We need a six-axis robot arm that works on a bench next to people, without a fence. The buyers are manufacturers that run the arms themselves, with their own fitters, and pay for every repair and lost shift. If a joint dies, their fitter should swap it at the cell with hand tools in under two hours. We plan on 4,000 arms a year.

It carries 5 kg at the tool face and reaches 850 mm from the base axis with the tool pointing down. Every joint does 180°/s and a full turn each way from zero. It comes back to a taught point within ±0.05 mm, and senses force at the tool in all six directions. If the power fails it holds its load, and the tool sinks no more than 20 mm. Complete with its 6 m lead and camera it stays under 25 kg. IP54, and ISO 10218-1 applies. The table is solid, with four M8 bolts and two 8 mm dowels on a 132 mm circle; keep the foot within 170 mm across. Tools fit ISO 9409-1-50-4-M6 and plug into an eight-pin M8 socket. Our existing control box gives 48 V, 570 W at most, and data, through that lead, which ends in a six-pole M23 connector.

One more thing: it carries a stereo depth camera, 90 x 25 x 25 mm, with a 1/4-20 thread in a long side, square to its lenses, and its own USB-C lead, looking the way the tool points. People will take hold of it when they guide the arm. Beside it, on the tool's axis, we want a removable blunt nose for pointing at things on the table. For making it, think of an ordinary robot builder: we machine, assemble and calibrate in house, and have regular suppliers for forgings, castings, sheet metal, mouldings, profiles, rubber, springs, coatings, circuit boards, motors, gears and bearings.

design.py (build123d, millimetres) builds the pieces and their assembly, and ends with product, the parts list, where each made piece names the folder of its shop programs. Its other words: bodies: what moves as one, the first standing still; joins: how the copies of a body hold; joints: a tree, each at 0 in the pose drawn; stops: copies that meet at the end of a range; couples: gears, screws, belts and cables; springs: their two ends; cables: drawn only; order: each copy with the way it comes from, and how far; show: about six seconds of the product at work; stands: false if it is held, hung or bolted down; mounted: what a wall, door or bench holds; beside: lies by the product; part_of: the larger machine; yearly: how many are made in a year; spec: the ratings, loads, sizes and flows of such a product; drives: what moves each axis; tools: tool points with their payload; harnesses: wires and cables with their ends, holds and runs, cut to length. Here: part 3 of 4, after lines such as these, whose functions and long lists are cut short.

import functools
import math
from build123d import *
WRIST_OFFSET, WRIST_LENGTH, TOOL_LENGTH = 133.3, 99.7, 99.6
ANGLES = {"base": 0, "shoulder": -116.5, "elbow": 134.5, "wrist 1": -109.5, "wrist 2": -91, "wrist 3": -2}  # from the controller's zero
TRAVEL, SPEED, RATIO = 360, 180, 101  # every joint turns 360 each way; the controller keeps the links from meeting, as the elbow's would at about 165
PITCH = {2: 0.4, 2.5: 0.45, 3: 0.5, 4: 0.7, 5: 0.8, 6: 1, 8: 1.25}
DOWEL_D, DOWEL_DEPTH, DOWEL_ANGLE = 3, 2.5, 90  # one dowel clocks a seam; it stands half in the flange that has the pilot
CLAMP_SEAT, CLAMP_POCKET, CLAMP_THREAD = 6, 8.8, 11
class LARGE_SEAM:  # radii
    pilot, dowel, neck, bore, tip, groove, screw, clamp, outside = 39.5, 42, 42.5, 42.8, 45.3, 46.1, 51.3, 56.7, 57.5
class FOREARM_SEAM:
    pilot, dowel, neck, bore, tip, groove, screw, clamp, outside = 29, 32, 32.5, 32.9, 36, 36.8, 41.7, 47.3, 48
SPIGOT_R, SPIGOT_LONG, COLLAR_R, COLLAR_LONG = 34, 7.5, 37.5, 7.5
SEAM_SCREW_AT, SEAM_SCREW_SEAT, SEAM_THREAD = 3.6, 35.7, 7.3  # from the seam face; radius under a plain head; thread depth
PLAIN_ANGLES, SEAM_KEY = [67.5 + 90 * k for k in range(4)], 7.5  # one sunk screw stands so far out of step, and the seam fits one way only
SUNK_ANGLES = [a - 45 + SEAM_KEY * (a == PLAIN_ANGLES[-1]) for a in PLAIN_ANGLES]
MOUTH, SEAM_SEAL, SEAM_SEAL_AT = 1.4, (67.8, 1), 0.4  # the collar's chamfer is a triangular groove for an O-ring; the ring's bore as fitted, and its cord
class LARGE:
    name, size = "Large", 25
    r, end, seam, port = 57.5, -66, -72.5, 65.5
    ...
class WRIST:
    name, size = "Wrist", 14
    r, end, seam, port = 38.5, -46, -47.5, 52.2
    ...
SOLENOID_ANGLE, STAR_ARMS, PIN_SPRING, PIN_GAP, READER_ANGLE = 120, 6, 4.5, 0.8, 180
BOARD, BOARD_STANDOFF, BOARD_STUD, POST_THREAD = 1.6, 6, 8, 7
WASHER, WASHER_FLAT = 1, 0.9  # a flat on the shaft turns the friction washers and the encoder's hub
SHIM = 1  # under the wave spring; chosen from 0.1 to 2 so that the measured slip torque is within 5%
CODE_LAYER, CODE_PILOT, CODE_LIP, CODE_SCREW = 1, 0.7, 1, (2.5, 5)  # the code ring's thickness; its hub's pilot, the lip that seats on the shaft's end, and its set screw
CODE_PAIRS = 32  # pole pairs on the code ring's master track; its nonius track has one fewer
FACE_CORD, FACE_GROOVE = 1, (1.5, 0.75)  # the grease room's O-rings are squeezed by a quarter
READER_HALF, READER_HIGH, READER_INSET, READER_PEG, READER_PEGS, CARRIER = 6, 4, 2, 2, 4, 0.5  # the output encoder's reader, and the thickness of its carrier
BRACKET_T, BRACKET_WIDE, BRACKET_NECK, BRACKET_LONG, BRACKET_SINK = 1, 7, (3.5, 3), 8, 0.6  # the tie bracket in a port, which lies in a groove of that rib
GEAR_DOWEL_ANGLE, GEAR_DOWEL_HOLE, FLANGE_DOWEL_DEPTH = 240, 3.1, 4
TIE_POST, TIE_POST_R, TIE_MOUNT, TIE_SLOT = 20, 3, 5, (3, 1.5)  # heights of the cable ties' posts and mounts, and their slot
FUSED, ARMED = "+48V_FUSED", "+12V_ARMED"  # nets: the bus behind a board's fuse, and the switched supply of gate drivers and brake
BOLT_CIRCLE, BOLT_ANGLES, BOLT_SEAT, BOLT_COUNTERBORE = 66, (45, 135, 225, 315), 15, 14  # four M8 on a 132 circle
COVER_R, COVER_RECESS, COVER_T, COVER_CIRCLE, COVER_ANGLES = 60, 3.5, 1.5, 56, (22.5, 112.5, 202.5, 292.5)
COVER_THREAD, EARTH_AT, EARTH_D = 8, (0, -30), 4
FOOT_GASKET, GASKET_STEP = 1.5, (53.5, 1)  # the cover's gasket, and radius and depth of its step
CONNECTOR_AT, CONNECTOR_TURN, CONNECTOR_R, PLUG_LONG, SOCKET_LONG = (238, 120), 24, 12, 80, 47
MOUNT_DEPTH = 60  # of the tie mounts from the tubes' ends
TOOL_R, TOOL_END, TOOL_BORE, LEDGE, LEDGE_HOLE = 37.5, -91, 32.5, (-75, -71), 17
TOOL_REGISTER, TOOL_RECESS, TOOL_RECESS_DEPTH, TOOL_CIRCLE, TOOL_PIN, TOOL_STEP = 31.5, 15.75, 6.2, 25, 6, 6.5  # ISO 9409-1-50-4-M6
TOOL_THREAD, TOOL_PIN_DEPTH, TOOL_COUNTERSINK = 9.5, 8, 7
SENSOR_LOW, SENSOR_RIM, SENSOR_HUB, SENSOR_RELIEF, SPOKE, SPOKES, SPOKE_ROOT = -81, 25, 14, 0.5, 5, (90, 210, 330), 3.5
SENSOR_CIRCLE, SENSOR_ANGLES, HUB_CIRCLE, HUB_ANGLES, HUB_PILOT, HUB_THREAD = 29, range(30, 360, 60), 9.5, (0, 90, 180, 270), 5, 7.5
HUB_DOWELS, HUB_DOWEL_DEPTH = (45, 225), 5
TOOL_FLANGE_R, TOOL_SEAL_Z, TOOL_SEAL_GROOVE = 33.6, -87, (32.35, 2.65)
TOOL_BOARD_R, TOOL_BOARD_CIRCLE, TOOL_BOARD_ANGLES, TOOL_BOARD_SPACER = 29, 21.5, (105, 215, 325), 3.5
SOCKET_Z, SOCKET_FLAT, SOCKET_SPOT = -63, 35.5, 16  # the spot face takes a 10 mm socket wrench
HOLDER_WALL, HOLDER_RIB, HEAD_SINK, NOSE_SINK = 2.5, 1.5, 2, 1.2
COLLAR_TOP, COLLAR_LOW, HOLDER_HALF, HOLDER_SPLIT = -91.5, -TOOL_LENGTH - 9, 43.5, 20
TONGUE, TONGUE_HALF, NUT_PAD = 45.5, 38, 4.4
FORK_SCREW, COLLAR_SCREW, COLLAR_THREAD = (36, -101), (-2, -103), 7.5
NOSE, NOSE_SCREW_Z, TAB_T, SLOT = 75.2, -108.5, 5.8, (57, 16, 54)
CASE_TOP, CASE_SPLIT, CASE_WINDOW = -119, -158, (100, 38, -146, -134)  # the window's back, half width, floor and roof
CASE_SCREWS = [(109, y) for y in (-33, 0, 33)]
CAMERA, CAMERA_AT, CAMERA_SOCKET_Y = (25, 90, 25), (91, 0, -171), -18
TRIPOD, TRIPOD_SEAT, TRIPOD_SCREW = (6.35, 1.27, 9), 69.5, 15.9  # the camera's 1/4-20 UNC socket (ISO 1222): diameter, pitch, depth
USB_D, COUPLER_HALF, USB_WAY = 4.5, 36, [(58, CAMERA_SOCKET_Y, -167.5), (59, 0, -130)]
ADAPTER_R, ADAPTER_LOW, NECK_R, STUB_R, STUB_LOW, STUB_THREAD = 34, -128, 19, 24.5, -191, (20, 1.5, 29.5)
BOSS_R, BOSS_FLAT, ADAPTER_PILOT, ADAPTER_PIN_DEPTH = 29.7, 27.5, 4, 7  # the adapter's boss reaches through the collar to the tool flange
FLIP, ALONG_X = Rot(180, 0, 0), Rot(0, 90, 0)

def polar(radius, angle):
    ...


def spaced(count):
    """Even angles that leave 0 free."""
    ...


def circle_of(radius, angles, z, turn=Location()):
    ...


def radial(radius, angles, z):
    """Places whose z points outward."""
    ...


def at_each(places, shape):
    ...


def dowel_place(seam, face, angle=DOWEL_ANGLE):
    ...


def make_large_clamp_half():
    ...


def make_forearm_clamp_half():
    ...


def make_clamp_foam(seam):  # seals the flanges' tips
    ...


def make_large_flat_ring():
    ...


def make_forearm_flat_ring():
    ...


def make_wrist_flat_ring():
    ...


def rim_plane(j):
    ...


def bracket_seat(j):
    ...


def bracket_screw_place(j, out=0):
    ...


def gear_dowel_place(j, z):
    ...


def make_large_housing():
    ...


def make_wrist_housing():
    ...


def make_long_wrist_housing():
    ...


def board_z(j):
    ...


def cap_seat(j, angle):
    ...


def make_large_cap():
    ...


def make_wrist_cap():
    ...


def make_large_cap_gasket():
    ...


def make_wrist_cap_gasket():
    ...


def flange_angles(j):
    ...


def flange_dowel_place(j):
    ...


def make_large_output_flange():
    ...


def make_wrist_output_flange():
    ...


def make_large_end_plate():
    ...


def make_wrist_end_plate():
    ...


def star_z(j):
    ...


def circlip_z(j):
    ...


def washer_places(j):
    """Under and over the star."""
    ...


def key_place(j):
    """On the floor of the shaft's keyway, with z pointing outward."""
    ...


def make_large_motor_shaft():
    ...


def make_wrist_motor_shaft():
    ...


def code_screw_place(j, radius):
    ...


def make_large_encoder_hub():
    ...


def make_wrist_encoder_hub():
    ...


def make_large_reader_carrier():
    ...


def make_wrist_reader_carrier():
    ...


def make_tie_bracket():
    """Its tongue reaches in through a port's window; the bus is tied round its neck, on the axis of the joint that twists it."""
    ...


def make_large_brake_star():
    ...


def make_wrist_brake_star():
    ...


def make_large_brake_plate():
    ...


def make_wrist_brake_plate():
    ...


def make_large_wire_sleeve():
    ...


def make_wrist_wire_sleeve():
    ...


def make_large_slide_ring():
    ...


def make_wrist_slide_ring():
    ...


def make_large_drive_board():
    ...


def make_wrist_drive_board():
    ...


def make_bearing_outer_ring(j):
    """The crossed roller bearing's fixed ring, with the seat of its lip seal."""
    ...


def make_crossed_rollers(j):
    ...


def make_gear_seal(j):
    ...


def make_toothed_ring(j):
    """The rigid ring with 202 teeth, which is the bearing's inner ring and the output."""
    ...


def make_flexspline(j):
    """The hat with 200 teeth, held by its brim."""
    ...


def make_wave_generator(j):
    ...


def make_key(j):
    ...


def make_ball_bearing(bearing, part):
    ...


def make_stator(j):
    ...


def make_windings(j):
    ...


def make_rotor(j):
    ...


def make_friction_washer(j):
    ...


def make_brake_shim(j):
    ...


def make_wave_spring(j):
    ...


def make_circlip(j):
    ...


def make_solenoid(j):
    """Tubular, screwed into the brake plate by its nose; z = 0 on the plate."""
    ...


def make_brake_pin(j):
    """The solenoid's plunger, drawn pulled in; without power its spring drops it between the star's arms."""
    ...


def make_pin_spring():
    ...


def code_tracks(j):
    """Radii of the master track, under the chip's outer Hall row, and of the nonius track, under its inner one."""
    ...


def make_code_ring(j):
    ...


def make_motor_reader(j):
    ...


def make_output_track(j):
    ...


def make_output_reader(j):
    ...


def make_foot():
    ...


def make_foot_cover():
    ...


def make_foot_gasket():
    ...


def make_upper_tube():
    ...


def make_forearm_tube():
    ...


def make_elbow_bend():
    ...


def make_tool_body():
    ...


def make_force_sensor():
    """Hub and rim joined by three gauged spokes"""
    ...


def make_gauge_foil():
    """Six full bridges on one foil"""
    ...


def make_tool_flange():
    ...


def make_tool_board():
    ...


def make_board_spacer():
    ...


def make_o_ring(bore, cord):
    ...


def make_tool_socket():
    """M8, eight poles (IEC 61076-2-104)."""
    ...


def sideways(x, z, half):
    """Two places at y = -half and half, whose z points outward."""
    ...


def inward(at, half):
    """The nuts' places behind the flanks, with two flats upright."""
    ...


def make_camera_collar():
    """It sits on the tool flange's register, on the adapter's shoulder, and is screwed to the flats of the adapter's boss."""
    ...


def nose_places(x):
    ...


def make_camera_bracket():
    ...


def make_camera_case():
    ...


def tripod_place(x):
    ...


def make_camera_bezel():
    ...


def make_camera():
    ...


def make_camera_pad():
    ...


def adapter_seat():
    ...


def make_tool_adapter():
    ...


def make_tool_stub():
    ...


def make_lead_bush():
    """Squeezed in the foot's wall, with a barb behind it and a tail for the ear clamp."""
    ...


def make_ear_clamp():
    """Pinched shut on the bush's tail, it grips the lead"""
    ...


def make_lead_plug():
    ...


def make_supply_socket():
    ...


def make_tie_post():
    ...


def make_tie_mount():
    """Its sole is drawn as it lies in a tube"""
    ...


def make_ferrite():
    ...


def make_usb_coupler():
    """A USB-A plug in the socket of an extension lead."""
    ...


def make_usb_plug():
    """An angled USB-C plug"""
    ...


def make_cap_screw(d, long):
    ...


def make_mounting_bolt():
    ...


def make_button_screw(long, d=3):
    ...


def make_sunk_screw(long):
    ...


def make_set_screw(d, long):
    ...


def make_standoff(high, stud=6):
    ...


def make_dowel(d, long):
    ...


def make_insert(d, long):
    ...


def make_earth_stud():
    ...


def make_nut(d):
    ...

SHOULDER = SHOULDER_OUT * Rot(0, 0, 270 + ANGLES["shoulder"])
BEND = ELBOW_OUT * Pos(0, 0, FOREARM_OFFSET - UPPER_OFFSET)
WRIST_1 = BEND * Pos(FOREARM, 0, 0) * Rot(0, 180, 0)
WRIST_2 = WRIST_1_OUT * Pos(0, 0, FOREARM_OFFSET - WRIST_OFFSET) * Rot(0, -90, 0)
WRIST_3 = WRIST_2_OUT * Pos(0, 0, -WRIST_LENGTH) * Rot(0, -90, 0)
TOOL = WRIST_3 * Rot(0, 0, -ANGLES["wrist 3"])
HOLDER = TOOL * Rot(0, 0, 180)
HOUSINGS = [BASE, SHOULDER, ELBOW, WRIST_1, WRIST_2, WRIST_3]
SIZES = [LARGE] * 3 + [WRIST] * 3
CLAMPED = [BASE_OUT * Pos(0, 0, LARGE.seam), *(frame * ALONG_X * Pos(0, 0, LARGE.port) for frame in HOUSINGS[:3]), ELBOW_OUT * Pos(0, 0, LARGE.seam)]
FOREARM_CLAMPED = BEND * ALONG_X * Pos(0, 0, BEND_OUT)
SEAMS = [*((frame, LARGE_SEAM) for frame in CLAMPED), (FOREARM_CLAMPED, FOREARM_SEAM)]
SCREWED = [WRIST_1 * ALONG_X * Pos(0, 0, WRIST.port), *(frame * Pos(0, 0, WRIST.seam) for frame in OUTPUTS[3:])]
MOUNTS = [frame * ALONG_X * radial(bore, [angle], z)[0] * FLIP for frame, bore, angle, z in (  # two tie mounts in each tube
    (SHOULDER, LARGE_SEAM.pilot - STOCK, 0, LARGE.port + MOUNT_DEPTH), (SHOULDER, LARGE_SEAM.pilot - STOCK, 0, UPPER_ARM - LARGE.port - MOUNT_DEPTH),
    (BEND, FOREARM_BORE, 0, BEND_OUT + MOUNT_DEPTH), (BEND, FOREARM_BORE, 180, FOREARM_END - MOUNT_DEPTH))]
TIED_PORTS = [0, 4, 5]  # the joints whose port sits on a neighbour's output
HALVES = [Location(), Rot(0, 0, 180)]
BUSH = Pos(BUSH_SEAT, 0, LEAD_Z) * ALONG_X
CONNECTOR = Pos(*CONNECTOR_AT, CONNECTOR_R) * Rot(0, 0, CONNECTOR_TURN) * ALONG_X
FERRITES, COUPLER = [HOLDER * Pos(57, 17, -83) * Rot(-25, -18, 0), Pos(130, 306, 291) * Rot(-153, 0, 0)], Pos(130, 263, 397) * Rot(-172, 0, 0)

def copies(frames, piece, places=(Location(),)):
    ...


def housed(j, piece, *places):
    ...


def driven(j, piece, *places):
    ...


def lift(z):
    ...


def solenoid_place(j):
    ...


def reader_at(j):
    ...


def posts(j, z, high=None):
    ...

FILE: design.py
def tie_posts(j, z, turn=Location()):
    """Each post's X points the way of its wires, from the bow or the notch to the plug."""
    ways = [Vector(j.sockets[ref][:2]) - Vector(start) for ref, start in zip(j.ties, (j.loop[0][:2], j.lanes))]
    return [Plane((*at, z), x_dir=along).location * turn for at, along in zip(j.ties.values(), ways)]


def gear_screw_places(j):
    """The first and the last also hold the reader's carrier."""
    return [Pos(*polar(j.gear_circle, angle), j.gear_low - CARRIER * (n in (0, j.gear_screws - 1))) * FLIP for n, angle in enumerate(spaced(j.gear_screws))]


def low_bearing_place(j):
    return lift(j.gear_out - j.low_bearing[3])


if __name__ == "__main__":
    assembly = Compound(children=[
        Location() * make_foot(),  # Foot-1
        lift(COVER_RECESS - COVER_T) * make_foot_cover(),  # Foot cover-1
        lift(COVER_RECESS + GASKET_STEP[1] - FOOT_GASKET) * make_foot_gasket(),  # Foot gasket-1
        *at_each(circle_of(COVER_CIRCLE, COVER_ANGLES, COVER_RECESS - COVER_T, FLIP), make_button_screw(8)),  # Cover screw
        Pos(*EARTH_AT, COVER_RECESS - COVER_T) * make_earth_stud(),  # Earth stud-1
        Pos(*EARTH_AT, COVER_RECESS + 0.8) * make_nut(4),  # Earth nut-1
        *at_each(circle_of(BOLT_CIRCLE, BOLT_ANGLES, BOLT_SEAT), make_mounting_bolt()),  # Mounting bolt
        BUSH * make_lead_bush(),  # Lead bush-1
        BUSH * Rot(0, 0, -90) * make_ear_clamp(),  # Ear clamp-1
        CONNECTOR * make_lead_plug(),  # Lead plug-1
        CONNECTOR * lift(PLUG_LONG + SOCKET_LONG) * FLIP * make_supply_socket(),  # Supply socket-1
        *housed(LARGE, make_large_housing()),  # Large housing
        *housed(LARGE, make_large_cap()),  # Large cap
        *housed(LARGE, make_large_cap_gasket(), rim_plane(LARGE).location),  # Large cap gasket
        *housed(LARGE, make_button_screw(8), *(Pos(*polar(LARGE.post_r, a), cap_seat(LARGE, a)) for a in LARGE.posts)),  # Cap screw
        *housed(LARGE, make_stator(LARGE)),  # Large stator
        *housed(LARGE, make_windings(LARGE)),  # Large windings
        *housed(LARGE, make_rotor(LARGE)),  # Large rotor
        *housed(LARGE, make_large_motor_shaft()),  # Large motor shaft
        *housed(LARGE, make_large_end_plate()),  # Large end plate
        *housed(LARGE, make_dowel(DOWEL_D, LARGE.gear_dowel), gear_dowel_place(LARGE, LARGE.brim)),  # Large gear dowel
        *housed(LARGE, make_ball_bearing(LARGE.top_bearing, "inner"), lift(LARGE.top_bearing_z)),  # Large top bearing inner
        *housed(LARGE, make_ball_bearing(LARGE.top_bearing, "outer"), lift(LARGE.top_bearing_z)),  # Large top bearing outer
        *housed(LARGE, make_ball_bearing(LARGE.low_bearing, "inner"), low_bearing_place(LARGE)),  # Large low bearing inner
        *driven(LARGE, make_ball_bearing(LARGE.low_bearing, "outer"), low_bearing_place(LARGE)),  # Large low bearing outer
        *housed(LARGE, make_wave_generator(LARGE)),  # Large wave generator
        *housed(LARGE, make_key(LARGE), key_place(LARGE)),  # Large key
        *housed(LARGE, make_o_ring(LARGE.brim_seal[0], FACE_CORD), lift(LARGE.gear_top + FACE_GROOVE[1] / 2)),  # Large brim seal
        *driven(LARGE, make_o_ring(LARGE.flange_seal[0], FACE_CORD), lift(LARGE.gear_out - FACE_GROOVE[1] / 2)),  # Large flange seal
        *housed(LARGE, make_flexspline(LARGE)),  # Large flexspline
        *housed(LARGE, make_bearing_outer_ring(LARGE)),  # Large bearing outer ring
        *housed(LARGE, make_crossed_rollers(LARGE)),  # Large crossed rollers
        *housed(LARGE, make_gear_seal(LARGE)),  # Large gear seal
        *driven(LARGE, make_toothed_ring(LARGE)),  # Large toothed ring
        *housed(LARGE, make_cap_screw(LARGE.screw, LARGE.gear_screw_long), *gear_screw_places(LARGE)),  # Large gear screw
        *driven(LARGE, make_large_output_flange()),  # Large output flange
        *driven(LARGE, make_dowel(DOWEL_D, 2 * FLANGE_DOWEL_DEPTH), flange_dowel_place(LARGE) * lift(-FLANGE_DOWEL_DEPTH)),  # Flange dowel
        *driven(LARGE, make_cap_screw(LARGE.screw, LARGE.flange_screw_long), *circle_of(LARGE.flange_circle, flange_angles(LARGE), LARGE.flange_seat, FLIP)),  # Large flange screw
        *driven(LARGE, make_large_wire_sleeve()),  # Large wire sleeve
        *housed(LARGE, make_large_slide_ring()),  # Large slide ring
        *driven(LARGE, make_o_ring(LARGE.seal_bore, LARGE.cord), lift(LARGE.seal_z)),  # Large joint seal
        *driven(LARGE, make_output_track(LARGE)),  # Large output encoder ring
        *housed(LARGE, make_output_reader(LARGE)),  # Large output encoder reader
        *housed(LARGE, make_large_reader_carrier(), lift(LARGE.gear_low - CARRIER)),  # Large reader carrier
        *housed(LARGE, make_brake_shim(LARGE), lift(LARGE.brake_z)),  # Large brake shim
        *housed(LARGE, make_friction_washer(LARGE), *washer_places(LARGE)),  # Large friction washer
        *housed(LARGE, make_large_brake_star(), lift(star_z(LARGE))),  # Large brake star
        *housed(LARGE, make_wave_spring(LARGE), lift(LARGE.brake_z + SHIM)),  # Large wave spring
        *housed(LARGE, make_circlip(LARGE), lift(circlip_z(LARGE))),  # Large circlip
        *housed(LARGE, make_large_brake_plate(), lift(LARGE.plate_z)),  # Large brake plate
        *housed(LARGE, make_solenoid(LARGE), solenoid_place(LARGE)),  # Large solenoid
        *housed(LARGE, make_brake_pin(LARGE), solenoid_place(LARGE)),  # Large brake pin
        *housed(LARGE, make_pin_spring(), solenoid_place(LARGE) * lift(8 + LARGE.stroke)),  # Large pin spring
        *housed(LARGE, make_large_encoder_hub()),  # Large encoder hub
        *housed(LARGE, make_set_screw(*CODE_SCREW), code_screw_place(LARGE, LARGE.brake_r - WASHER_FLAT + CODE_SCREW[1])),  # Encoder set screw
        *housed(LARGE, make_code_ring(LARGE), lift(LARGE.code_hub[1])),  # Large motor encoder ring
        *housed(LARGE, make_motor_reader(LARGE), Pos(*reader_at(LARGE), board_z(LARGE))),  # Large motor encoder reader
        *housed(LARGE, make_standoff(BOARD_STANDOFF, BOARD_STUD), *posts(LARGE, LARGE.plate_z + LARGE.plate_t)),  # Board standoff
        *housed(LARGE, make_large_drive_board(), lift(board_z(LARGE))),  # Large drive board
        *housed(LARGE, make_tie_post(), *tie_posts(LARGE, board_z(LARGE) + BOARD)),  # Tie post
        *housed(LARGE, make_button_screw(8), *tie_posts(LARGE, board_z(LARGE), FLIP)),  # Tie post screw
        *housed(LARGE, make_standoff(25), *posts(LARGE, board_z(LARGE) + BOARD, 25)),  # Long cap standoff
        *housed(LARGE, make_standoff(15), *posts(LARGE, board_z(LARGE) + BOARD, 15)),  # Short cap standoff
        *copies([WRIST_1, WRIST_3], make_wrist_housing()),  # Wrist housing
        WRIST_2 * make_long_wrist_housing(),  # Long wrist housing-1
        *housed(WRIST, make_wrist_cap()),  # Wrist cap
        *housed(WRIST, make_wrist_cap_gasket(), rim_plane(WRIST).location),  # Wrist cap gasket
        *housed(WRIST, make_button_screw(8), *(Pos(*polar(WRIST.post_r, a), cap_seat(WRIST, a)) for a in WRIST.posts)),  # Cap screw
        *housed(WRIST, make_stator(WRIST)),  # Wrist stator
        *housed(WRIST, make_windings(WRIST)),  # Wrist windings
        *housed(WRIST, make_rotor(WRIST)),  # Wrist rotor
        *housed(WRIST, make_wrist_motor_shaft()),  # Wrist motor shaft
        *housed(WRIST, make_wrist_end_plate()),  # Wrist end plate
        *housed(WRIST, make_dowel(DOWEL_D, WRIST.gear_dowel), gear_dowel_place(WRIST, WRIST.brim)),  # Wrist gear dowel
        *housed(WRIST, make_ball_bearing(WRIST.top_bearing, "inner"), lift(WRIST.top_bearing_z)),  # Wrist top bearing inner
        *housed(WRIST, make_ball_bearing(WRIST.top_bearing, "outer"), lift(WRIST.top_bearing_z)),  # Wrist top bearing outer
        *housed(WRIST, make_ball_bearing(WRIST.low_bearing, "inner"), low_bearing_place(WRIST)),  # Wrist low bearing inner
        *driven(WRIST, make_ball_bearing(WRIST.low_bearing, "outer"), low_bearing_place(WRIST)),  # Wrist low bearing outer
        *housed(WRIST, make_wave_generator(WRIST)),  # Wrist wave generator
        *housed(WRIST, make_key(WRIST), key_place(WRIST)),  # Wrist key
        *housed(WRIST, make_o_ring(WRIST.brim_seal[0], FACE_CORD), lift(WRIST.gear_top + FACE_GROOVE[1] / 2)),  # Wrist brim seal
        *driven(WRIST, make_o_ring(WRIST.flange_seal[0], FACE_CORD), lift(WRIST.gear_out - FACE_GROOVE[1] / 2)),  # Wrist flange seal
        *housed(WRIST, make_flexspline(WRIST)),  # Wrist flexspline
        *housed(WRIST, make_bearing_outer_ring(WRIST)),  # Wrist bearing outer ring
        *housed(WRIST, make_crossed_rollers(WRIST)),  # Wrist crossed rollers
        *housed(WRIST, make_gear_seal(WRIST)),  # Wrist gear seal
        *driven(WRIST, make_toothed_ring(WRIST)),  # Wrist toothed ring
        *housed(WRIST, make_cap_screw(WRIST.screw, WRIST.gear_screw_long), *gear_screw_places(WRIST)),  # Wrist gear screw
        *driven(WRIST, make_wrist_output_flange()),  # Wrist output flange
        *driven(WRIST, make_dowel(DOWEL_D, 2 * FLANGE_DOWEL_DEPTH), flange_dowel_place(WRIST) * lift(-FLANGE_DOWEL_DEPTH)),  # Flange dowel
        *driven(WRIST, make_cap_screw(WRIST.screw, WRIST.flange_screw_long), *circle_of(WRIST.flange_circle, flange_angles(WRIST), WRIST.flange_seat, FLIP)),  # Wrist flange screw
        *driven(WRIST, make_wrist_wire_sleeve()),  # Wrist wire sleeve
        *housed(WRIST, make_wrist_slide_ring()),  # Wrist slide ring
        *driven(WRIST, make_o_ring(WRIST.seal_bore, WRIST.cord), lift(WRIST.seal_z)),  # Wrist joint seal
        *driven(WRIST, make_output_track(WRIST)),  # Wrist output encoder ring
        *housed(WRIST, make_output_reader(WRIST)),  # Wrist output encoder reader
        *housed(WRIST, make_wrist_reader_carrier(), lift(WRIST.gear_low - CARRIER)),  # Wrist reader carrier

        *housed(WRIST, make_brake_shim(WRIST), lift(WRIST.brake_z)),  # Wrist brake shim
        *housed(WRIST, make_friction_washer(WRIST), *washer_places(WRIST)),  # Wrist friction washer
        *housed(WRIST, make_wrist_brake_star(), lift(star_z(WRIST))),  # Wrist brake star
        *housed(WRIST, make_wave_spring(WRIST), lift(WRIST.brake_z + SHIM)),  # Wrist wave spring
        *housed(WRIST, make_circlip(WRIST), lift(circlip_z(WRIST))),  # Wrist circlip
        *housed(WRIST, make_wrist_brake_plate(), lift(WRIST.plate_z)),  # Wrist brake plate
        *housed(WRIST, make_solenoid(WRIST), solenoid_place(WRIST)),  # Wrist solenoid
        *housed(WRIST, make_brake_pin(WRIST), solenoid_place(WRIST)),  # Wrist brake pin
        *housed(WRIST, make_pin_spring(), solenoid_place(WRIST) * lift(8 + WRIST.stroke)),  # Wrist pin spring
        *housed(WRIST, make_wrist_encoder_hub()),  # Wrist encoder hub
        *housed(WRIST, make_set_screw(*CODE_SCREW), code_screw_place(WRIST, WRIST.brake_r - WASHER_FLAT + CODE_SCREW[1])),  # Encoder set screw
        *housed(WRIST, make_code_ring(WRIST), lift(WRIST.code_hub[1])),  # Wrist motor encoder ring
        *housed(WRIST, make_motor_reader(WRIST), Pos(*reader_at(WRIST), board_z(WRIST))),  # Wrist motor encoder reader
        *housed(WRIST, make_standoff(BOARD_STANDOFF, BOARD_STUD), *posts(WRIST, WRIST.plate_z + WRIST.plate_t)),  # Board standoff
        *housed(WRIST, make_wrist_drive_board(), lift(board_z(WRIST))),  # Wrist drive board
        *housed(WRIST, make_tie_post(), *tie_posts(WRIST, board_z(WRIST) + BOARD)),  # Tie post
        *housed(WRIST, make_button_screw(8), *tie_posts(WRIST, board_z(WRIST), FLIP)),  # Tie post screw
        *housed(WRIST, make_standoff(25), *posts(WRIST, board_z(WRIST) + BOARD, 25)),  # Long cap standoff
        SHOULDER * ALONG_X * make_upper_tube(),  # Upper tube-1
        BEND * make_elbow_bend(),  # Elbow bend-1
        BEND * ALONG_X * make_forearm_tube(),  # Forearm tube-1
        *at_each(MOUNTS, make_tie_mount()),  # Tie mount
        *at_each([HOUSINGS[k] * Pos(bracket_seat(SIZES[k]), 0) for k in TIED_PORTS], make_tie_bracket()),  # Tie bracket
        *at_each([HOUSINGS[k] * bracket_screw_place(SIZES[k], BRACKET_T) for k in TIED_PORTS], make_button_screw(6)),  # Tie bracket screw
        *copies(CLAMPED, make_large_clamp_half(), HALVES),  # Large clamp half
        *copies(CLAMPED, make_clamp_foam(LARGE_SEAM), HALVES),  # Large clamp foam
        *copies(CLAMPED, make_large_flat_ring()),  # Large flat ring
        *copies([FOREARM_CLAMPED], make_forearm_clamp_half(), HALVES),  # Forearm clamp half
        *copies([FOREARM_CLAMPED], make_clamp_foam(FOREARM_SEAM), HALVES),  # Forearm clamp foam
        FOREARM_CLAMPED * make_forearm_flat_ring(),  # Forearm flat ring-1
        *at_each([frame * half * Pos(-seam.screw, CLAMP_SEAT) * Rot(-90, 0, 0) for frame, seam in SEAMS for half in HALVES], make_cap_screw(5, 16)),  # Clamp screw
        *at_each([frame * dowel_place(seam, -DOWEL_DEPTH) for frame, seam in SEAMS], make_dowel(DOWEL_D, 2 * DOWEL_DEPTH)),  # Seam dowel
        *copies(SCREWED, make_sunk_screw(8), radial(COLLAR_R - 0.1, SUNK_ANGLES, -SEAM_SCREW_AT)),  # Sunk seam screw
        *copies(SCREWED, make_button_screw(8), radial(SEAM_SCREW_SEAT, PLAIN_ANGLES, -SEAM_SCREW_AT)),  # Plain seam screw
        *copies(SCREWED, make_wrist_flat_ring()),  # Wrist flat ring
        *copies(SCREWED, make_o_ring(*SEAM_SEAL), [lift(-SEAM_SEAL_AT)]),  # Seam seal
        TOOL * make_tool_body(),  # Tool body-1
        TOOL * make_force_sensor(),  # Force sensor-1
        TOOL * make_gauge_foil(),  # Gauge foil-1
        TOOL * make_tool_flange(),  # Tool flange-1
        TOOL * lift(TOOL_SEAL_Z) * make_o_ring(64, 2),  # Tool seal-1
        *copies([TOOL], make_cap_screw(4, 12), circle_of(HUB_CIRCLE, HUB_ANGLES, LEDGE[0])),  # Hub screw
        *copies([TOOL], make_dowel(DOWEL_D, 10), circle_of(HUB_CIRCLE, HUB_DOWELS, SENSOR_LOW - HUB_DOWEL_DEPTH)),  # Hub dowel
        *copies([TOOL], make_cap_screw(3, 10), circle_of(SENSOR_CIRCLE, SENSOR_ANGLES, LEDGE[1])),  # Sensor screw
        TOOL * lift(LEDGE[1] + TOOL_BOARD_SPACER) * make_tool_board(),  # Tool board-1
        *copies([TOOL], make_board_spacer(), circle_of(TOOL_BOARD_CIRCLE, TOOL_BOARD_ANGLES, LEDGE[1])),  # Board spacer
        *copies([TOOL], make_cap_screw(2.5, 8), circle_of(TOOL_BOARD_CIRCLE, TOOL_BOARD_ANGLES, LEDGE[1] + TOOL_BOARD_SPACER + BOARD)),  # Board screw
        TOOL * Pos(SOCKET_FLAT, 0, SOCKET_Z) * ALONG_X * make_tool_socket(),  # Tool socket-1
        TOOL * Pos(TOOL_CIRCLE, 0, TOOL_PIN_DEPTH - TOOL_LENGTH - 14) * make_dowel(TOOL_PIN, 14),  # Tool dowel-1
        HOLDER * make_camera_collar(),  # Camera collar-1
        HOLDER * make_camera_bracket(),  # Camera bracket-1
        HOLDER * make_camera_case(),  # Camera case-1
        HOLDER * make_camera_bezel(),  # Camera bezel-1
        HOLDER * Pos(CAMERA_AT) * make_camera(),  # Camera-1
        HOLDER * Pos(CAMERA_AT) * lift(CAMERA[2] / 2) * make_camera_pad(),  # Camera pad-1
        *copies([HOLDER], make_nut(4), [*inward(FORK_SCREW, TONGUE_HALF - NUT_PAD - 0.2), *(place * FLIP for place in nose_places(-HOLDER_WALL - 0.22))]),  # Holder nut
        *copies([HOLDER], make_button_screw(12, 4), [*sideways(*FORK_SCREW, HOLDER_HALF - HEAD_SINK), *nose_places(TAB_T - NOSE_SINK)]),  # Holder screw
        *copies([HOLDER], make_button_screw(20), sideways(*COLLAR_SCREW, HOLDER_HALF - HEAD_SINK)),  # Collar screw
        HOLDER * tripod_place(TRIPOD_SEAT) * make_button_screw(TRIPOD_SCREW, TRIPOD[0]),  # Camera screw-1
        *copies([HOLDER], make_insert(2, 4), [Pos(x, y, CASE_SPLIT) for x, y in CASE_SCREWS]),  # Case insert
        *copies([HOLDER], make_cap_screw(2, 16), [Pos(x, y, CASE_WINDOW[2] - 0.15) for x, y in CASE_SCREWS]),  # Case screw
        HOLDER * make_tool_adapter(),  # Tool adapter-1
        *copies([HOLDER], make_cap_screw(6, 25), circle_of(TOOL_CIRCLE, BOLT_ANGLES, adapter_seat(), FLIP)),  # Tool screw
        HOLDER * make_tool_stub(),  # Tool stub-1
        HOLDER * Pos(CAMERA_AT) * Pos(-CAMERA[0] / 2, CAMERA_SOCKET_Y) * ALONG_X * make_usb_plug(),  # USB plug-1
        *at_each(FERRITES, make_ferrite()),  # Ferrite
        COUPLER * make_usb_coupler(),  # USB coupler-1
    ])


# ================================================================ the product
GREY, BLUE, BRIGHT, BLACK, WHITE, DARK = "#7b7c7e paint", "#93b9d8 plastic", "aluminium", "black rubber", "#ecebe2 plastic", "#38383a paint"
AXES = list(ANGLES)
LINKS = ["foot", "base link", "upper arm", "forearm", "wrist 1 link", "wrist 2 link", "tool end"]
HOUSING_LINK = [LINKS[k] for k in (1, 2, 2, 3, 4, 5)]
OUTPUT_LINK = [LINKS[k] for k in (0, 1, 3, 4, 5, 6)]
CLAMP_LINK = [LINKS[k] for k in (0, 1, 2, 2, 3, 3)]
HOUSING_COPY = ["Large housing-1", "Large housing-2", "Large housing-3", "Wrist housing-1", "Long wrist housing-1", "Wrist housing-2"]


def point(frame, *at):
    return [round(v, 3) for v in (frame * Pos(*at)).position]


def way(frame, *along):
    return [round(v, 6) for v in (frame * Pos(*along)).position - frame.position]


def batch(piece, index, count):
    return [f"{piece}-{index * count + n + 1}" for n in range(count)]


def parts(k, piece, count=1):
    """Joint k's copies of a piece that comes in both sizes."""
    return batch(f"{SIZES[k].name} {piece}", k % 3, count)


def part(k, piece):
    return parts(k, piece)[0]


def threads(places, d, depth, pitch=None, male=False):
    return [{"male": male, "d": d, "pitch": pitch or PITCH[d], "from": point(place, 0, 0, 0), "to": point(place, 0, 0, -depth)} for place in places]


def made(name, material, finish, **more):
    return {name: {"folder": name.lower().replace(" ", "_"), "material": material, "finish": finish, **more}}


def bought(name, what, material=None, finish=None, grams=None, **more):
    return {name: {"bought": what, **{key: value for key, value in dict(material=material, finish=finish, grams=grams).items() if value}, **more}}


def standoff(name, high, stud=6):
    return bought(name, f"male-female hexagon standoff M3 x {high} + {stud}, 5.5 across flats, brass", "brass", "nickel", round(0.3 + 0.19 * high, 1),
                  threads=threads([Location()], 3, stud, male=True) + threads([lift(high)], 3, min(high - 0.8, 8)))


def joint_pieces(j):
    """Gear and flange screws are of class 12.9; they, the standoffs, the set screws and the solenoid's nose go in with thread locker.
    The wave generator is bedded in a medium retaining compound, which keeps its key from fretting and yields to a puller."""
    n, pick = j.name, lambda large, wrist: large if j is LARGE else wrist
    gear = f"strain wave reducer, hat unit {j.size} with crossed roller bearing, 100 to 1, {pick(67, 7.8)} N m, brim sealed to the bearing, hub bore {j.top_bearing[1]} H6 with keyway {j.key[0]} JS9"
    motor = pick("frameless torque motor 70 x 18, bore 40, 1.25 N m, 3.5 N m peak, 48 V 3200 rpm", "frameless torque motor 50 x 14, bore 26, 0.42 N m, 1.2 N m peak, 48 V 3800 rpm")
    solenoid = f"tubular pull solenoid {2 * j.coil_r:g} x {j.coil_high} with return spring, 12 V 1.5 W, stroke {j.stroke}"
    low, top = ("deep groove ball bearing {}-2RS, {} x {} x {}, clearance C3".format(*b) for b in (j.low_bearing, j.top_bearing))
    master, nonius = code_tracks(j)
    tracks = f"master of {CODE_PAIRS} pole pairs of 2 x {j.pole} at radius {master:.2f}, nonius of {CODE_PAIRS - 1} pole pairs at radius {nonius:.2f}"
    return {
        **made(f"{n} housing", "aluminium A380", GREY), **made(f"{n} cap", "PC-ABS", BLUE), **made(f"{n} cap gasket", "foam", BLACK),
        **made(f"{n} output flange", "aluminium 6061-T6", BRIGHT), **made(f"{n} end plate", "aluminium 6061-T6", BRIGHT), **made(f"{n} motor shaft", "alloy steel 42CrMo4", "steel"),
        **made(f"{n} brake star", "steel C45", "blackened steel"), **made(f"{n} brake plate", "aluminium 6061-T6", BRIGHT), **made(f"{n} wire sleeve", "PA6", "black plastic"),
        **made(f"{n} slide ring", "PTFE", "white plastic"), **made(f"{n} drive board", "FR4", "green"),
        **made(f"{n} encoder hub", "aluminium 6061-T6", BRIGHT), **made(f"{n} reader carrier", "stainless steel 304", "bright steel"),
        **bought(f"{n} bearing outer ring", gear, "bearing steel", "steel", pick(551, 168)),
        **bought(f"{n} crossed rollers", gear, "bearing steel", "bright steel", pick(30, 6)),
        **bought(f"{n} gear seal", gear, "rubber NBR", BLACK, pick(6, 2)),
        **bought(f"{n} toothed ring", gear, "alloy steel", "grey steel", pick(535, 145), threads=threads(circle_of(j.flange_circle, flange_angles(j), j.gear_out, FLIP), j.screw, 3 * j.screw - 0.5)),
        **bought(f"{n} flexspline", gear, "alloy steel", "bright steel", pick(115, 35)),
        **bought(f"{n} wave generator", gear, "alloy steel", "steel", pick(184, 36)),
        **bought(f"{n} key", "parallel key DIN6885 A {0} x {0} x {1}, steel C45".format(*j.key), "steel C45", "bright steel", pick(0.66, 0.24)),
        **bought(f"{n} brim seal", f"ORING {j.brim_seal[0]}x{FACE_CORD}"), **bought(f"{n} flange seal", f"ORING {j.flange_seal[0]}x{FACE_CORD}"),
        **bought(f"{n} low bearing inner", low, "bearing steel", "bright steel", pick(10, 3)), **bought(f"{n} low bearing outer", low, "bearing steel", "steel", pick(16, 5)),
        **bought(f"{n} top bearing inner", top, "bearing steel", "bright steel", pick(12, 2)), **bought(f"{n} top bearing outer", top, "bearing steel", "steel", pick(18, 4)),
        **bought(f"{n} stator", motor, "laminated silicon steel", "grey steel", pick(161, 69)), **bought(f"{n} windings", motor, "copper, potted", "copper", pick(110, 43)),
        **bought(f"{n} rotor", motor, "steel ring with neodymium magnets", "nickel", pick(105, 40)),
        **bought(f"{n} friction washer", f"torque limiter's friction washer {2 * j.brake_r} x {2 * j.washer_r} x 1, D bore, lined, dry friction 0.35", "steel with friction lining", "brown plastic", pick(3.7, 1.6)),
        **bought(f"{n} wave spring", f"crest-to-crest wave spring {2 * j.brake_r + 2} x {2 * j.washer_r - 2} x {j.wave_sheet}, {j.wave_turns} turns, {j.wave_free} high, {j.wave_force} N at {j.wave}",
                 "spring steel", "bright steel", pick(7.1, 0.9), flexible=True),
        **bought(f"{n} brake shim", f"shim ring {2 * j.brake_r} x {2 * j.washer_r} x {SHIM}, steel, DIN 988", "steel strip, cold rolled", "steel", pick(5.3, 2.4)),
        **bought(f"{n} circlip", pick("shaft circlip DIN 471 30 x 1.5, groove 28.6 x 1.6", "shaft circlip DIN 471 20 x 1.2, groove 19 x 1.3"), "spring steel", "blackened steel", pick(3.3, 1.3), flexible=True),
        **bought(f"{n} solenoid", solenoid, "steel and copper", "zinc steel", pick(14, 9), threads=threads([Location()], j.nose[0], j.plate_t, j.nose[1], male=True)),
        **bought(f"{n} brake pin", solenoid, "hardened steel", "bright steel", pick(3.1, 1.2)), **bought(f"{n} pin spring", solenoid, "spring steel", "steel", 0.05, flexible=True),
        **bought(f"{n} motor encoder ring", f"magnetic encoder ring {2 * j.code_ring[1]:g}, bore {2 * j.code_ring[0]}, two axial tracks, {tracks}",
                 "steel and ferrite", "blackened steel", pick(4.5, 2.5)),
        **bought(f"{n} motor encoder reader", f"magnetic nonius encoder chip {j.reader}, off axis, two sensor rows {j.hall_rows} apart, 17 bit, 5 V", "plastic", "black plastic", pick(0.13, 0.07)),
        **bought(f"{n} output encoder ring", f"magnetic encoder ring {2 * j.track_r:g}, bore {2 * j.ring_r:g}, absolute track", "steel and ferrite", "blackened steel", pick(70, 20)),
        **bought(f"{n} output encoder reader", f"absolute encoder reader for ring {2 * j.track_r:g}, 20 bit, SSI, 3.3 V, with lead", "plastic", "green plastic", pick(3, 2)),
        **bought(f"{n} joint seal", f"ORING {j.seal_bore}x{j.cord}"), **bought(f"{n} gear dowel", f"ISO2338 3x{j.gear_dowel}"),
        **bought(f"{n} gear screw", f"ISO4762 M{j.screw}x{j.gear_screw_long}"), **bought(f"{n} flange screw", f"ISO4762 M{j.screw}x{j.flange_screw_long}"),
    }


PIECES = {
    **joint_pieces(LARGE), **joint_pieces(WRIST), **made("Long wrist housing", "aluminium A380", GREY),
    **made("Foot", "aluminium 6061-T6", BRIGHT), **made("Foot cover", "aluminium 5052-H32", BRIGHT), **made("Foot gasket", "foam", BLACK),
    **made("Upper tube", "aluminium 6061-T6", BRIGHT), **made("Forearm tube", "aluminium 6061-T6", BRIGHT),
    **made("Elbow bend", "aluminium A356", GREY), **made("Large clamp half", "aluminium 7075-T6", BRIGHT), **made("Forearm clamp half", "aluminium 7075-T6", BRIGHT),
    **made("Large flat ring", "rubber NBR", BLACK), **made("Forearm flat ring", "rubber NBR", BLACK), **made("Wrist flat ring", "rubber NBR", BLACK),
    **made("Tool body", "aluminium 6061-T6", BRIGHT), **made("Force sensor", "aluminium 7075-T6", BRIGHT), **made("Tool flange", "aluminium 6061-T6", BRIGHT), **made("Tool board", "FR4", "green"),
    **made("Camera collar", "PC-ABS", WHITE), **made("Camera bracket", "PC-ABS", WHITE), **made("Camera case", "PC-ABS", WHITE), **made("Camera bezel", "PC-ABS", WHITE),
    **made("Tool adapter", "aluminium 6061-T6", DARK, threads=threads([lift(ADAPTER_PILOT - TOOL_LENGTH)], STUB_THREAD[0], ADAPTER_PILOT - TOOL_LENGTH - ADAPTER_LOW - TOOL_RECESS_DEPTH, STUB_THREAD[1])),
    **made("Tool stub", "aluminium 6061-T6", DARK, threads=threads([lift(ADAPTER_LOW + STUB_THREAD[2])], STUB_THREAD[0], STUB_THREAD[2] - 3, STUB_THREAD[1], male=True)),
    **bought("Tie post", f"standoff cable tie mount 6 x {TIE_POST}, M3", "PA6", "white plastic", 0.6, threads=threads([FLIP], 3, 8)), **bought("Tie post screw", "ISO7380 M3x8"),
    **made("Tie bracket", "aluminium 5052-H32", BRIGHT), **bought("Tie bracket screw", "ISO7380 M3x6"),
    **bought("Tie mount", "cable tie mount 15 x 8 x 5, for bonding", "PA6", "white plastic", 0.6), **bought("Flange dowel", "ISO2338 3x8"),
    **standoff("Board standoff", BOARD_STANDOFF, BOARD_STUD), **standoff("Short cap standoff", 15), **standoff("Long cap standoff", 25),
    **bought("Cap screw", "ISO7380 M3x8", finish="zinc steel"), **bought("Encoder set screw", "ISO4026 M{}x{}".format(*CODE_SCREW)), **bought("Cover screw", "ISO7380 M3x8"),
    **bought("Clamp screw", "ISO4762 M5x16"), **bought("Seam dowel", "ISO2338 3x5"), **bought("Plain seam screw", "ISO7380 M3x8 pre-coated with thread lock"),
    **bought("Sunk seam screw", "countersunk socket screw ISO 14581 M3 x 8, pre-coated", "steel", "zinc steel", 0.5, threads=threads([lift(-1.3)], 3, 6.7, male=True)),
    **bought("Large clamp foam", "self-adhesive foam tape 5 x 1.2, 145 long", "foam", BLACK, 0.2), **bought("Forearm clamp foam", "self-adhesive foam tape 5 x 1.2, 115 long", "foam", BLACK, 0.2),
    **bought("Mounting bolt", "socket head bolt M8, class 8.8", "steel", "blackened steel", 11, hosted=True, threads=threads([Location()], 8, BOLT_SEAT, male=True)),
    **bought("Earth stud", "STUD M4x10"), **bought("Earth nut", "ISO4032 M4"),
    **bought("Lead bush", "strain relief grommet for an 11.5 cable", "rubber", BLACK, 4), **bought("Ear clamp", "stepless ear clamp 13.2 to 15.7, band 7 x 0.6", "stainless steel", "bright steel", 2),
    **bought("Lead plug", "in-line circular connector M23, 6 poles, 160 V 20 A", "nickel-plated brass", "nickel", 120),
    **bought("Supply socket", "in-line circular connector M23, 6 poles, 160 V 20 A", "nickel-plated brass", "nickel", 80),
    **bought("Gauge foil", "strain gauge foil, six full bridges of 1 kilohm, with leads", "polyimide", "#c98a2b plastic", 0.3),
    **bought("Seam seal", "O-ring 67 x 1, NBR 70", "rubber NBR", BLACK, 0.2),
    **bought("Tool seal", "ORING 64x2"), **bought("Hub screw", "ISO4762 M4x12"), **bought("Sensor screw", "ISO4762 M3x10"), **bought("Board screw", "ISO4762 M2.5x8"),
    **bought("Board spacer", "spacer sleeve 5 x 2.7 x 3.5", "PA6", "white plastic", 0.1),
    **bought("Tool socket", "circular connector M8, 8 pins, panel, front mount, IP67, 30 V 1.5 A, with leads", "nickel-plated brass", "nickel", 6, threads=threads([Location()], 8, 4, 0.5, male=True)),
    **bought("Hub dowel", "ISO2338 3x10"), **bought("Tool dowel", "ISO2338 6x14"), **bought("Tool screw", "ISO4762 M6x25"),
    **bought("Camera", "stereo depth camera 90 x 25 x 25, USB-C, 5 V 0.7 A", "aluminium", BRIGHT, 72, threads=threads([Pos(-CAMERA[0] / 2, 0) * ALONG_X * FLIP], TRIPOD[0], TRIPOD[2], TRIPOD[1])),
    **bought("Camera pad", "self-adhesive foam pad 60 x 18 x 0.8", "foam", BLACK, 0.2),
    **bought("USB plug", "angled USB-C plug, moulded on its lead", "PVC", "black plastic", 5), **bought("Ferrite", "ferrite sleeve 17 x 25, moulded on its lead", "ferrite", "black plastic", 15),
    **bought("USB coupler", "USB-A plug and socket, moulded on their leads", "PVC", "black plastic", 18),
    **bought("Holder nut", "ISO4032 M4"), **bought("Case insert", "INSERT M2x4"),
    **bought("Camera screw", "button head socket screw 1/4-20 UNC x 5/8", "steel", "blackened steel", 5, threads=threads([Location()], TRIPOD[0], TRIPOD_SCREW, TRIPOD[1], male=True)),
    **bought("Holder screw", "ISO7380 M4x12", finish="blackened steel"), **bought("Collar screw", "ISO7380 M3x20", finish="blackened steel"), **bought("Case screw", "ISO4762 M2x16"),
}

BODIES = {link: [] for link in LINKS}
JOINS, JOINTS, COUPLES, DRIVES, SPRINGS, STOPS, ORDER = [], [], [], [], [], [], []


def put(names, frame=None, travel=30, along=(0, 0, 1)):
    step = {"put": [names] if isinstance(names, str) else names}
    return {**step, "from": way(frame, *along), "travel": travel} if frame else step


def stretched(name):
    return {"put": [name], "in_place": "opened"}  # a closed rubber ring, stretched over what is there


def group(name, *steps):
    ORDER.append({"group": name, "steps": list(steps)})


def cap_standoffs(k):
    return batch("Short cap standoff", k, 2) + batch("Long cap standoff", k, 2) if k < 3 else batch("Long cap standoff", k - 1, 3)


def cap_screws(k):
    return batch("Cap screw", k, 4) if k < 3 else batch("Cap screw", k + 1, 3)


def seam_dowel(index, host):
    JOINS.append([f"Seam dowel-{index + 1}", host, "press"])
    return put(f"Seam dowel-{index + 1}", SEAMS[index][0], 15)


def tie_mount(index, tube):
    JOINS.append([f"Tie mount-{index + 1}", tube, "glue"])
    out = (MOUNT_DEPTH + 30) * (-1 if index % 2 else 1)
    return {"put": [f"Tie mount-{index + 1}"], "path": [way(MOUNTS[index], 0, 0, 10), way(MOUNTS[index], out, 0, 0)]}


def joint_module(k):
    """Bodies, joins, motion and order of assembly of joint k."""
    j, axis, top, shell = SIZES[k], AXES[k], HOUSINGS[k], HOUSING_COPY[k]
    below, p = top * FLIP, functools.partial(part, k)
    gear_screws, flange_screws, washers = parts(k, "gear screw", j.gear_screws), parts(k, "flange screw", j.flange_screws), parts(k, "friction washer", 2)
    ties, tie_screws, dowel = batch("Tie post", k, 2), batch("Tie post screw", k, 2), f"Flange dowel-{k + 1}"
    reader, spring, set_screw, standoffs = p("motor encoder reader"), p("pin spring"), f"Encoder set screw-{k + 1}", batch("Board standoff", k + k // 3, len(j.posts))
    bracket = [f"{name}-{TIED_PORTS.index(k) + 1}" for name in ("Tie bracket", "Tie bracket screw") if k in TIED_PORTS]
    fixed_gear = [p(n) for n in ("bearing outer ring", "crossed rollers", "gear seal", "flexspline")]
    BODIES[HOUSING_LINK[k]] += [shell, *fixed_gear, *gear_screws, reader, spring, *bracket, *standoffs, *cap_standoffs(k), *cap_screws(k), *ties, *tie_screws, *map(p, (
        "cap", "cap gasket", "end plate", "gear dowel", "top bearing outer", "stator", "windings", "brake plate", "solenoid", "drive board", "output encoder reader", "reader carrier", "slide ring", "brim seal"))]
    BODIES[OUTPUT_LINK[k]] += [*flange_screws, dowel, *map(p, ("toothed ring", "output flange", "output encoder ring", "low bearing outer", "wire sleeve", "joint seal", "flange seal"))]
    BODIES[f"{axis} rotor"] = [*map(p, ("motor shaft", "rotor", "wave generator", "key", "low bearing inner", "top bearing inner",
                                       "brake shim", "wave spring", "circlip", "encoder hub", "motor encoder ring")), set_screw, *washers]
    BODIES[f"{axis} brake star"] = [p("brake star")]
    BODIES[f"{axis} brake pin"] = [p("brake pin")]
    JOINS.extend([[p("stator"), shell, "glue"], [p("slide ring"), shell, "snap"], [reader, p("drive board"), "solder"], [dowel, p("output flange"), "press"]] + [[p(a), p(b), how] for a, b, how in (
        ("rotor", "motor shaft", "glue"), ("motor encoder ring", "encoder hub", "glue"), ("output encoder ring", "toothed ring", "glue"), ("wire sleeve", "output flange", "glue"),
        ("wave generator", "motor shaft", "glue"), ("top bearing inner", "motor shaft", "press"), ("low bearing inner", "motor shaft", "press"),
        ("top bearing outer", "end plate", "glue"), ("gear dowel", "end plate", "press"), ("output encoder reader", "reader carrier", "glue"))])

    line = {"at": point(top, 0, 0, 0), "axis": way(top if j is LARGE else below, 0, 0, 1)}
    JOINTS.insert(k, {"name": axis, "type": "hinge", "on": LINKS[k], "moves": LINKS[k + 1], **line, "range": [-TRAVEL - ANGLES[axis], TRAVEL - ANGLES[axis]]})
    JOINTS.append({"name": f"{axis} rotor", "type": "hinge", "on": HOUSING_LINK[k], "moves": f"{axis} rotor", **line})
    JOINTS.append({"name": f"{axis} brake slip", "type": "hinge", "on": f"{axis} rotor", "moves": f"{axis} brake star", **line, "holds_by": [washers[0], p("brake star")]})
    COUPLES.append({"follows": f"{axis} rotor", "drive": axis, "ratio": RATIO if HOUSING_LINK[k] == LINKS[k] else -RATIO, "between": [p("wave generator"), p("toothed ring")], "unit": True})
    DRIVES.insert(k, {"joint": axis, "by": [p("stator"), p("rotor")], "rated": 67 if j is LARGE else 7.8, "peak": 150 if j is LARGE else 28, "speed": SPEED, "brake": True})
    coil, pin = top * solenoid_place(j), f"{axis} brake pin"
    JOINTS.append({"name": pin, "type": "slide", "on": HOUSING_LINK[k], "moves": pin, "at": point(coil, 0, 0, 0), "axis": way(below, 0, 0, 1), "range": [0, j.stroke]})
    DRIVES.append({"joint": pin, "by": [p("solenoid"), p("brake pin")], "rated": 0.5, "peak": 2, "speed": 200})  # its pull at full stroke, and pulled in
    SPRINGS.append({"copy": spring, "from": [HOUSING_LINK[k], point(coil, 0, 0, 8 + j.stroke + PIN_SPRING)], "to": [pin, point(coil, 0, 0, 8 + j.stroke)]})
    SPRINGS.append({"copy": p("wave spring"), **{end: [f"{axis} rotor", point(top, 0, 0, star_z(j) - WASHER - down)] for end, down in (("from", 0), ("to", j.wave))}})
    STOPS.extend({"joint": pin, "at": end, "between": [p("brake pin"), p("solenoid")]} for end in (0, j.stroke))

    group(f"{axis} end plate", put(p("end plate")), put(p("gear dowel"), below), put([p("top bearing inner"), p("top bearing outer")], below), put(p("brim seal"), below))
    group(f"{axis} shaft", put(p("motor shaft")), put(p("rotor"), below, 90), put(f"@{axis} end plate", below, 70), put(p("key"), top, 20, (1, 0, 0)))
    group(f"{axis} gear", put([*fixed_gear, p("toothed ring"), p("wave generator")]), put(f"@{axis} shaft", top, 70),
          put([p("low bearing inner"), p("low bearing outer")], below), put(p("output encoder ring"), below))
    group(f"{axis} reader", put(p("reader carrier")), put(p("output encoder reader"), below))  # its lead is laid in the housing's channel before the gear goes in
    group(f"{axis} flange", put(p("output flange")), put(dowel, top), put(p("wire sleeve"), top), put(p("flange seal"), top, 120), stretched(p("joint seal")))
    group(f"{axis} code wheel", put(p("encoder hub")), put(p("motor encoder ring"), top))
    group(f"{axis} brake", put(p("brake plate")), put([p("solenoid"), p("brake pin"), spring], top))
    group(f"{axis} board", put(p("drive board")), put(reader, below), put(ties, top), put(tie_screws, below))
    group(axis, put(shell), *(put(name, top, 50, (1, 0, 0)) for name in bracket), put([p("stator"), p("windings")], below, 100), put(f"@{axis} gear", below, 120),
          put(f"@{axis} reader", below), put(gear_screws, below, 70), put(p("slide ring"), below), put(f"@{axis} flange", below, 120), put(flange_screws, below, 40),
          *(put(name, top, 60) for name in (p("brake shim"), p("wave spring"), washers[0], p("brake star"), washers[1], p("circlip"), f"@{axis} code wheel")),
          put(set_screw, top, 20, (-1, 0, 0)), *(put(name, top, 60) for name in (f"@{axis} brake", standoffs, f"@{axis} board", cap_standoffs(k))),
          *([seam_dowel(k + 1, shell)] if j is LARGE else []))


def clamped_seam(index, first, second, comes, along):
    """The next module, the clamp's halves and screws, and the flat ring; first and second: the copies whose flanges meet."""
    frame, seam = SEAMS[index]
    size, n = ("Large", index) if seam is LARGE_SEAM else ("Forearm", 0)
    halves, foams, screws, band = batch(f"{size} clamp half", n, 2), batch(f"{size} clamp foam", n, 2), batch("Clamp screw", index, 2), f"{size} flat ring-{n + 1}"
    BODIES[CLAMP_LINK[index]] += [*halves, *foams, *screws, f"Seam dowel-{index + 1}", band]
    ORDER.append(put(comes, frame, 40, along))
    for half, foam, turn in zip(halves, foams, HALVES):
        JOINS.extend([[foam, half, "glue"], [half, first, "clamp"], [half, second, "clamp"]])
        group(half, put(half), put(foam, frame * turn, 60, (0, -1, 0)))
        ORDER.append(put(f"@{half}", frame * turn, 70, (0, 1, 0)))
    ORDER.extend([*(put(screw, frame * turn, 50, (0, 1, 0)) for screw, turn in zip(screws, HALVES)), stretched(band)])


def screwed_seam(index, comes):
    frame, sunk, plain, band = SCREWED[index], batch("Sunk seam screw", index, 4), batch("Plain seam screw", index, 4), f"Wrist flat ring-{index + 1}"
    BODIES[LINKS[index + 3]] += [*sunk, *plain, band, f"Seam seal-{index + 1}"]
    ORDER.extend([stretched(f"Seam seal-{index + 1}"), put(comes, frame * FLIP, 40), *(put(screw, frame, 20, (*polar(1, a), 0)) for screw, a in zip(sunk + plain, SUNK_ANGLES + PLAIN_ANGLES)), stretched(band)])


for number in range(6):
    joint_module(number)

TOOL_MOUNT = ["Tool body-1", "Force sensor-1", "Gauge foil-1", "Tool flange-1", "Tool seal-1", "Tool board-1", "Tool socket-1",
              *batch("Hub dowel", 0, 2), *batch("Hub screw", 0, 4), *batch("Sensor screw", 0, 6), *batch("Board spacer", 0, 3), *batch("Board screw", 0, 3)]
CAMERA_SET = ["Tool dowel-1", "Camera collar-1", "Camera bracket-1", "Camera case-1", "Camera bezel-1", "Camera-1", "Camera pad-1", "Tool adapter-1", "Tool stub-1", "USB plug-1", "Ferrite-1",
              "Camera screw-1", *batch("Tool screw", 0, 4), *batch("Collar screw", 0, 2),
              *(name for kind, mate, count in (("Holder", "nut", 4), ("Case", "insert", 3)) for what in (mate, "screw") for name in batch(f"{kind} {what}", 0, count))]
BODIES["upper arm"] += ["Upper tube-1", "Ferrite-2", *batch("Tie mount", 0, 2)]
BODIES["coupler"] = ["USB coupler-1"]  # it dangles on the camera's lead
JOINTS.append({"name": "coupler", "type": "ball", "on": "upper arm", "moves": "coupler", "at": point(COUPLER, 0, 0, -COUPLER_HALF), "axis": way(COUPLER, 0, 0, 1), "range": [-10, 10], "slack": True})
BODIES["forearm"] += ["Elbow bend-1", "Forearm tube-1", *batch("Tie mount", 1, 2)]
BODIES["tool end"] += TOOL_MOUNT + CAMERA_SET
JOINS += [["Gauge foil-1", "Force sensor-1", "glue"], ["Camera pad-1", "Camera-1", "glue"], ["Earth stud-1", "Foot cover-1", "press"], ["Tool dowel-1", "Tool adapter-1", "press"],
          ["USB plug-1", "Camera-1", "press"],  # held by its socket's springs
          ["Lead bush-1", "Foot-1", "snap"], ["Ear clamp-1", "Lead bush-1", "crimp"], *([name, "Camera bezel-1", "press"] for name in batch("Case insert", 0, 3))]

FLOOR = Location()
SIDES = ((0, -1, 0), (0, 1, 0))
group("cover", put("Foot cover-1"), put("Earth stud-1", FLIP), put("Earth nut-1", FLOOR))
group("upper tube", put("Upper tube-1"), *(tie_mount(n, "Upper tube-1") for n in (0, 1)))
group("bend", put("Elbow bend-1"), *(seam_dowel(n, "Elbow bend-1") for n in (4, 5)))
group("forearm tube", put("Forearm tube-1"), *(tie_mount(n, "Forearm tube-1") for n in (2, 3)))
group("sensor", put("Tool flange-1"), stretched("Tool seal-1"), put(batch("Hub dowel", 0, 2), TOOL), put("Force sensor-1", TOOL), put("Gauge foil-1", TOOL), put(batch("Hub screw", 0, 4), TOOL))
group("tool mount", put("Tool body-1"), put("@sensor", TOOL * FLIP), put(batch("Sensor screw", 0, 6), TOOL, 40), put("Tool socket-1", TOOL, 20, (1, 0, 0)),
      put(batch("Board spacer", 0, 3), TOOL), put("Tool board-1", TOOL), put(batch("Board screw", 0, 3), TOOL))
group("adapter", put("Tool adapter-1"), put("Tool dowel-1", HOLDER))
group("collar", put("Camera collar-1"), put(batch("Holder nut", 0, 2), HOLDER * FLIP))
group("camera", put("Camera bezel-1"), put(batch("Case insert", 0, 3), HOLDER, 60), put("Camera-1", HOLDER, 60), put("Camera screw-1", HOLDER, 30, (-1, 0, 0)),
      *(put(name, HOLDER, 60) for name in ("Camera pad-1", "Camera case-1", batch("Case screw", 0, 3))), put("USB plug-1", HOLDER, 30, (-1, 0, 0)))
group("bracket", put("Camera bracket-1"), put(batch("Holder nut", 1, 2), HOLDER * FLIP), *(put(name, HOLDER, 50, (1, 0, 0)) for name in ("@camera", batch("Holder screw", 1, 2))))
# The ear clamp is only slipped on here, and pinched once the lead is in
ORDER += [put("Foot-1"), seam_dowel(0, "Foot-1"), put("Lead bush-1", BUSH, 45), put("Ear clamp-1", BUSH * FLIP, 15), put(batch("Mounting bolt", 0, 4), FLOOR, 120), put(["Lead plug-1", "Supply socket-1"], CONNECTOR, 40)]
clamped_seam(0, "Foot-1", part(0, "output flange"), "@base", (0, 0, 1))
ORDER += [put("Foot gasket-1", FLIP), put("@cover", FLIP), put(batch("Cover screw", 0, 4), FLIP)]
clamped_seam(1, HOUSING_COPY[0], part(1, "output flange"), "@shoulder", (0, 0, 1))
clamped_seam(2, HOUSING_COPY[1], "Upper tube-1", "@upper tube", (0, 0, 1))
clamped_seam(3, "Upper tube-1", HOUSING_COPY[2], "@elbow", (0, 0, -1))
clamped_seam(4, part(2, "output flange"), "Elbow bend-1", "@bend", (0, 0, -1))
clamped_seam(5, "Elbow bend-1", "Forearm tube-1", "@forearm tube", (0, 0, 1))
for number, module in enumerate(("@wrist 1", "@wrist 2", "@wrist 3", "@tool mount")):
    screwed_seam(number, module)
for number, frame in enumerate(HOUSINGS):
    ORDER += [put(name, frame, 60) for name in (part(number, "cap gasket"), part(number, "cap"), cap_screws(number))]
ORDER += [*(put(name, HOLDER * FLIP, 40) for name in ("@collar", "@adapter", batch("Tool screw", 0, 4), "Tool stub-1")),
          *(put(f"Collar screw-{n + 1}", HOLDER, 30, side) for n, side in enumerate(SIDES)),
          put("@bracket", HOLDER, 40, (1, 0, 0)), *(put(f"Holder screw-{n + 1}", HOLDER, 25, side) for n, side in enumerate(SIDES)),
          put("Ferrite-1", HOLDER, 20, (0, 1, 1)), put(["USB coupler-1", "Ferrite-2"], FLOOR, 40, (0, 1, 0))]

# Electrics. The control box, with the stop buttons, a 10 A time-lag fuse, the braking shunt and the contactors that cut the 48 V, is a cabinet of its own.
#   48 V: control box, 4 A usual and 12 A for seconds; by the base lead (AWG16) to the base's board, then from board to board with the RS-485 pair:
#     AWG18 behind the large boards' 8 A time-lag fuses, AWG22 behind the wrist boards' 4 A; the tool board has 1 A of its own
#     the large boards' supply plugs (XT30) and motor plug (MR30) bear 15 A a pin without end
#     above 56 V no bridge feeds back, but shorts its motor; the clamp diodes act before the 100 V that all parts on the bus bear
#   12 V, 1 A: converter on each drive board, for gate drivers and brake; from it 5 V for the motor encoder, and 3.3 V for logic and output encoder
#   0, 12 or 24 V, 0.6 A: converter on the tool board, for the tool socket alone, and off until the processor sets it
#   motors: bridge Q1-Q6 of their joint's board, J3, motor leads; the boards limit them to what the gears bear:
#     14 A for seconds (150 N m) and 8.2 A without end in large joints, 4.2 A (28 N m) in wrists
#     5 kg at full reach takes 113 N m at the shoulder (7.4 A to hold) and 11 at wrist 1; the controller keeps a cycle's mean torque within the gears' rating
#   brakes: switch Q7, J4, solenoid leads, 0.13 A; in a stop they drop in once the bridge has braked the motor, and at once when the supply fails
#   safety: a second processor on each drive board reads currents and both encoders, reports by its own line driver, and cuts gate drivers and brake
#   motor encoders: chip U1 under the board; output encoders: J5, reader's lead
#   force sensor: converter U1 of the tool board, J2, gauge leads; camera: 5 V, 0.7 A from its computer by USB
HARNESSES = []
BUS = {"+48V": "red", "GND": "black", "BUS_A": "white", "BUS_B": "blue"}
LEAD_WIRES, ARM_WIRES, WRIST_WIRES = ("AWG16", "AWG22", 4), ("AWG18", "AWG22", 3.5), ("AWG22", "AWG26", 2.5)  # supply, pair, and the bundle across
BRAID = 0.3  # the wall of the sleeve on a bus between a port and its board
FUSED_SOCKETS = [*((part(k, "drive board"), j.fused) for k, j in enumerate(SIZES)), ("Tool board-1", "J1")]


def harness(name, after, ends, runs, **more):
    HARNESSES.append({"name": name, "after": after, "ends": ends, "runs": runs, **more})


def socket(k, ref, **more):
    return {"board": part(k, "drive board"), "ref": ref, **more}


def leads(copy, frame, at, out, row, pitch):
    return {"on": copy, "by": "lead", "at": point(frame, *at), "out": way(frame, *out), "row": way(frame, *row), "pitch": pitch}


def wires(nets, colours, size, amps):
    return [[net, f"a.{pin}", f"b.{pin}", f"{size} PTFE {colour}", amps] for pin, (net, colour) in enumerate(zip(nets, colours), 1)]


def bus_pins(ends, end):
    """Plus, ground and the pair at one end of a bus."""
    if f"{end} pair" in ends:
        return [*(f"{end}.{pin}" for pin in LARGE.bus_pins), f"{end} pair.1", f"{end} pair.2"]
    return [f"{end}.{pin}" for pin in WRIST.bus_pins]


def bus_wires(sizes, amps, ends):
    """Fine-stranded, and loose where they pass a joint, to bear its twist; there the pair has only two turns against noise."""
    plus = [FUSED if (ends[end].get("board"), ends[end].get("ref")) in FUSED_SOCKETS else "+48V" for end in "ab"]
    rows = zip([">".join(dict.fromkeys(plus)), *list(BUS)[1:]], bus_pins(ends, "a"), bus_pins(ends, "b"), BUS.values())
    return [[net, a, b, f"{sizes[n // 2]} flex PTFE {colour}", (amps, 0.05)[n // 2]] for n, (net, a, b, colour) in enumerate(rows)]


def arch(k, ref, x, y, high=None):
    """From a plug over to the place where its wires go down past the board."""
    j = SIZES[k]
    (x0, y0, _), z = j.sockets[ref], board_z(j) + BOARD + (high or j.plug_high)
    rise = min(9, math.hypot(x - x0, y - y0) / 2)
    return [point(HOUSINGS[k], x0 + (x - x0) * share, y0 + (y - y0) * share, z + rise * up) for share, up in ((0.5, 1), (1, 0))]
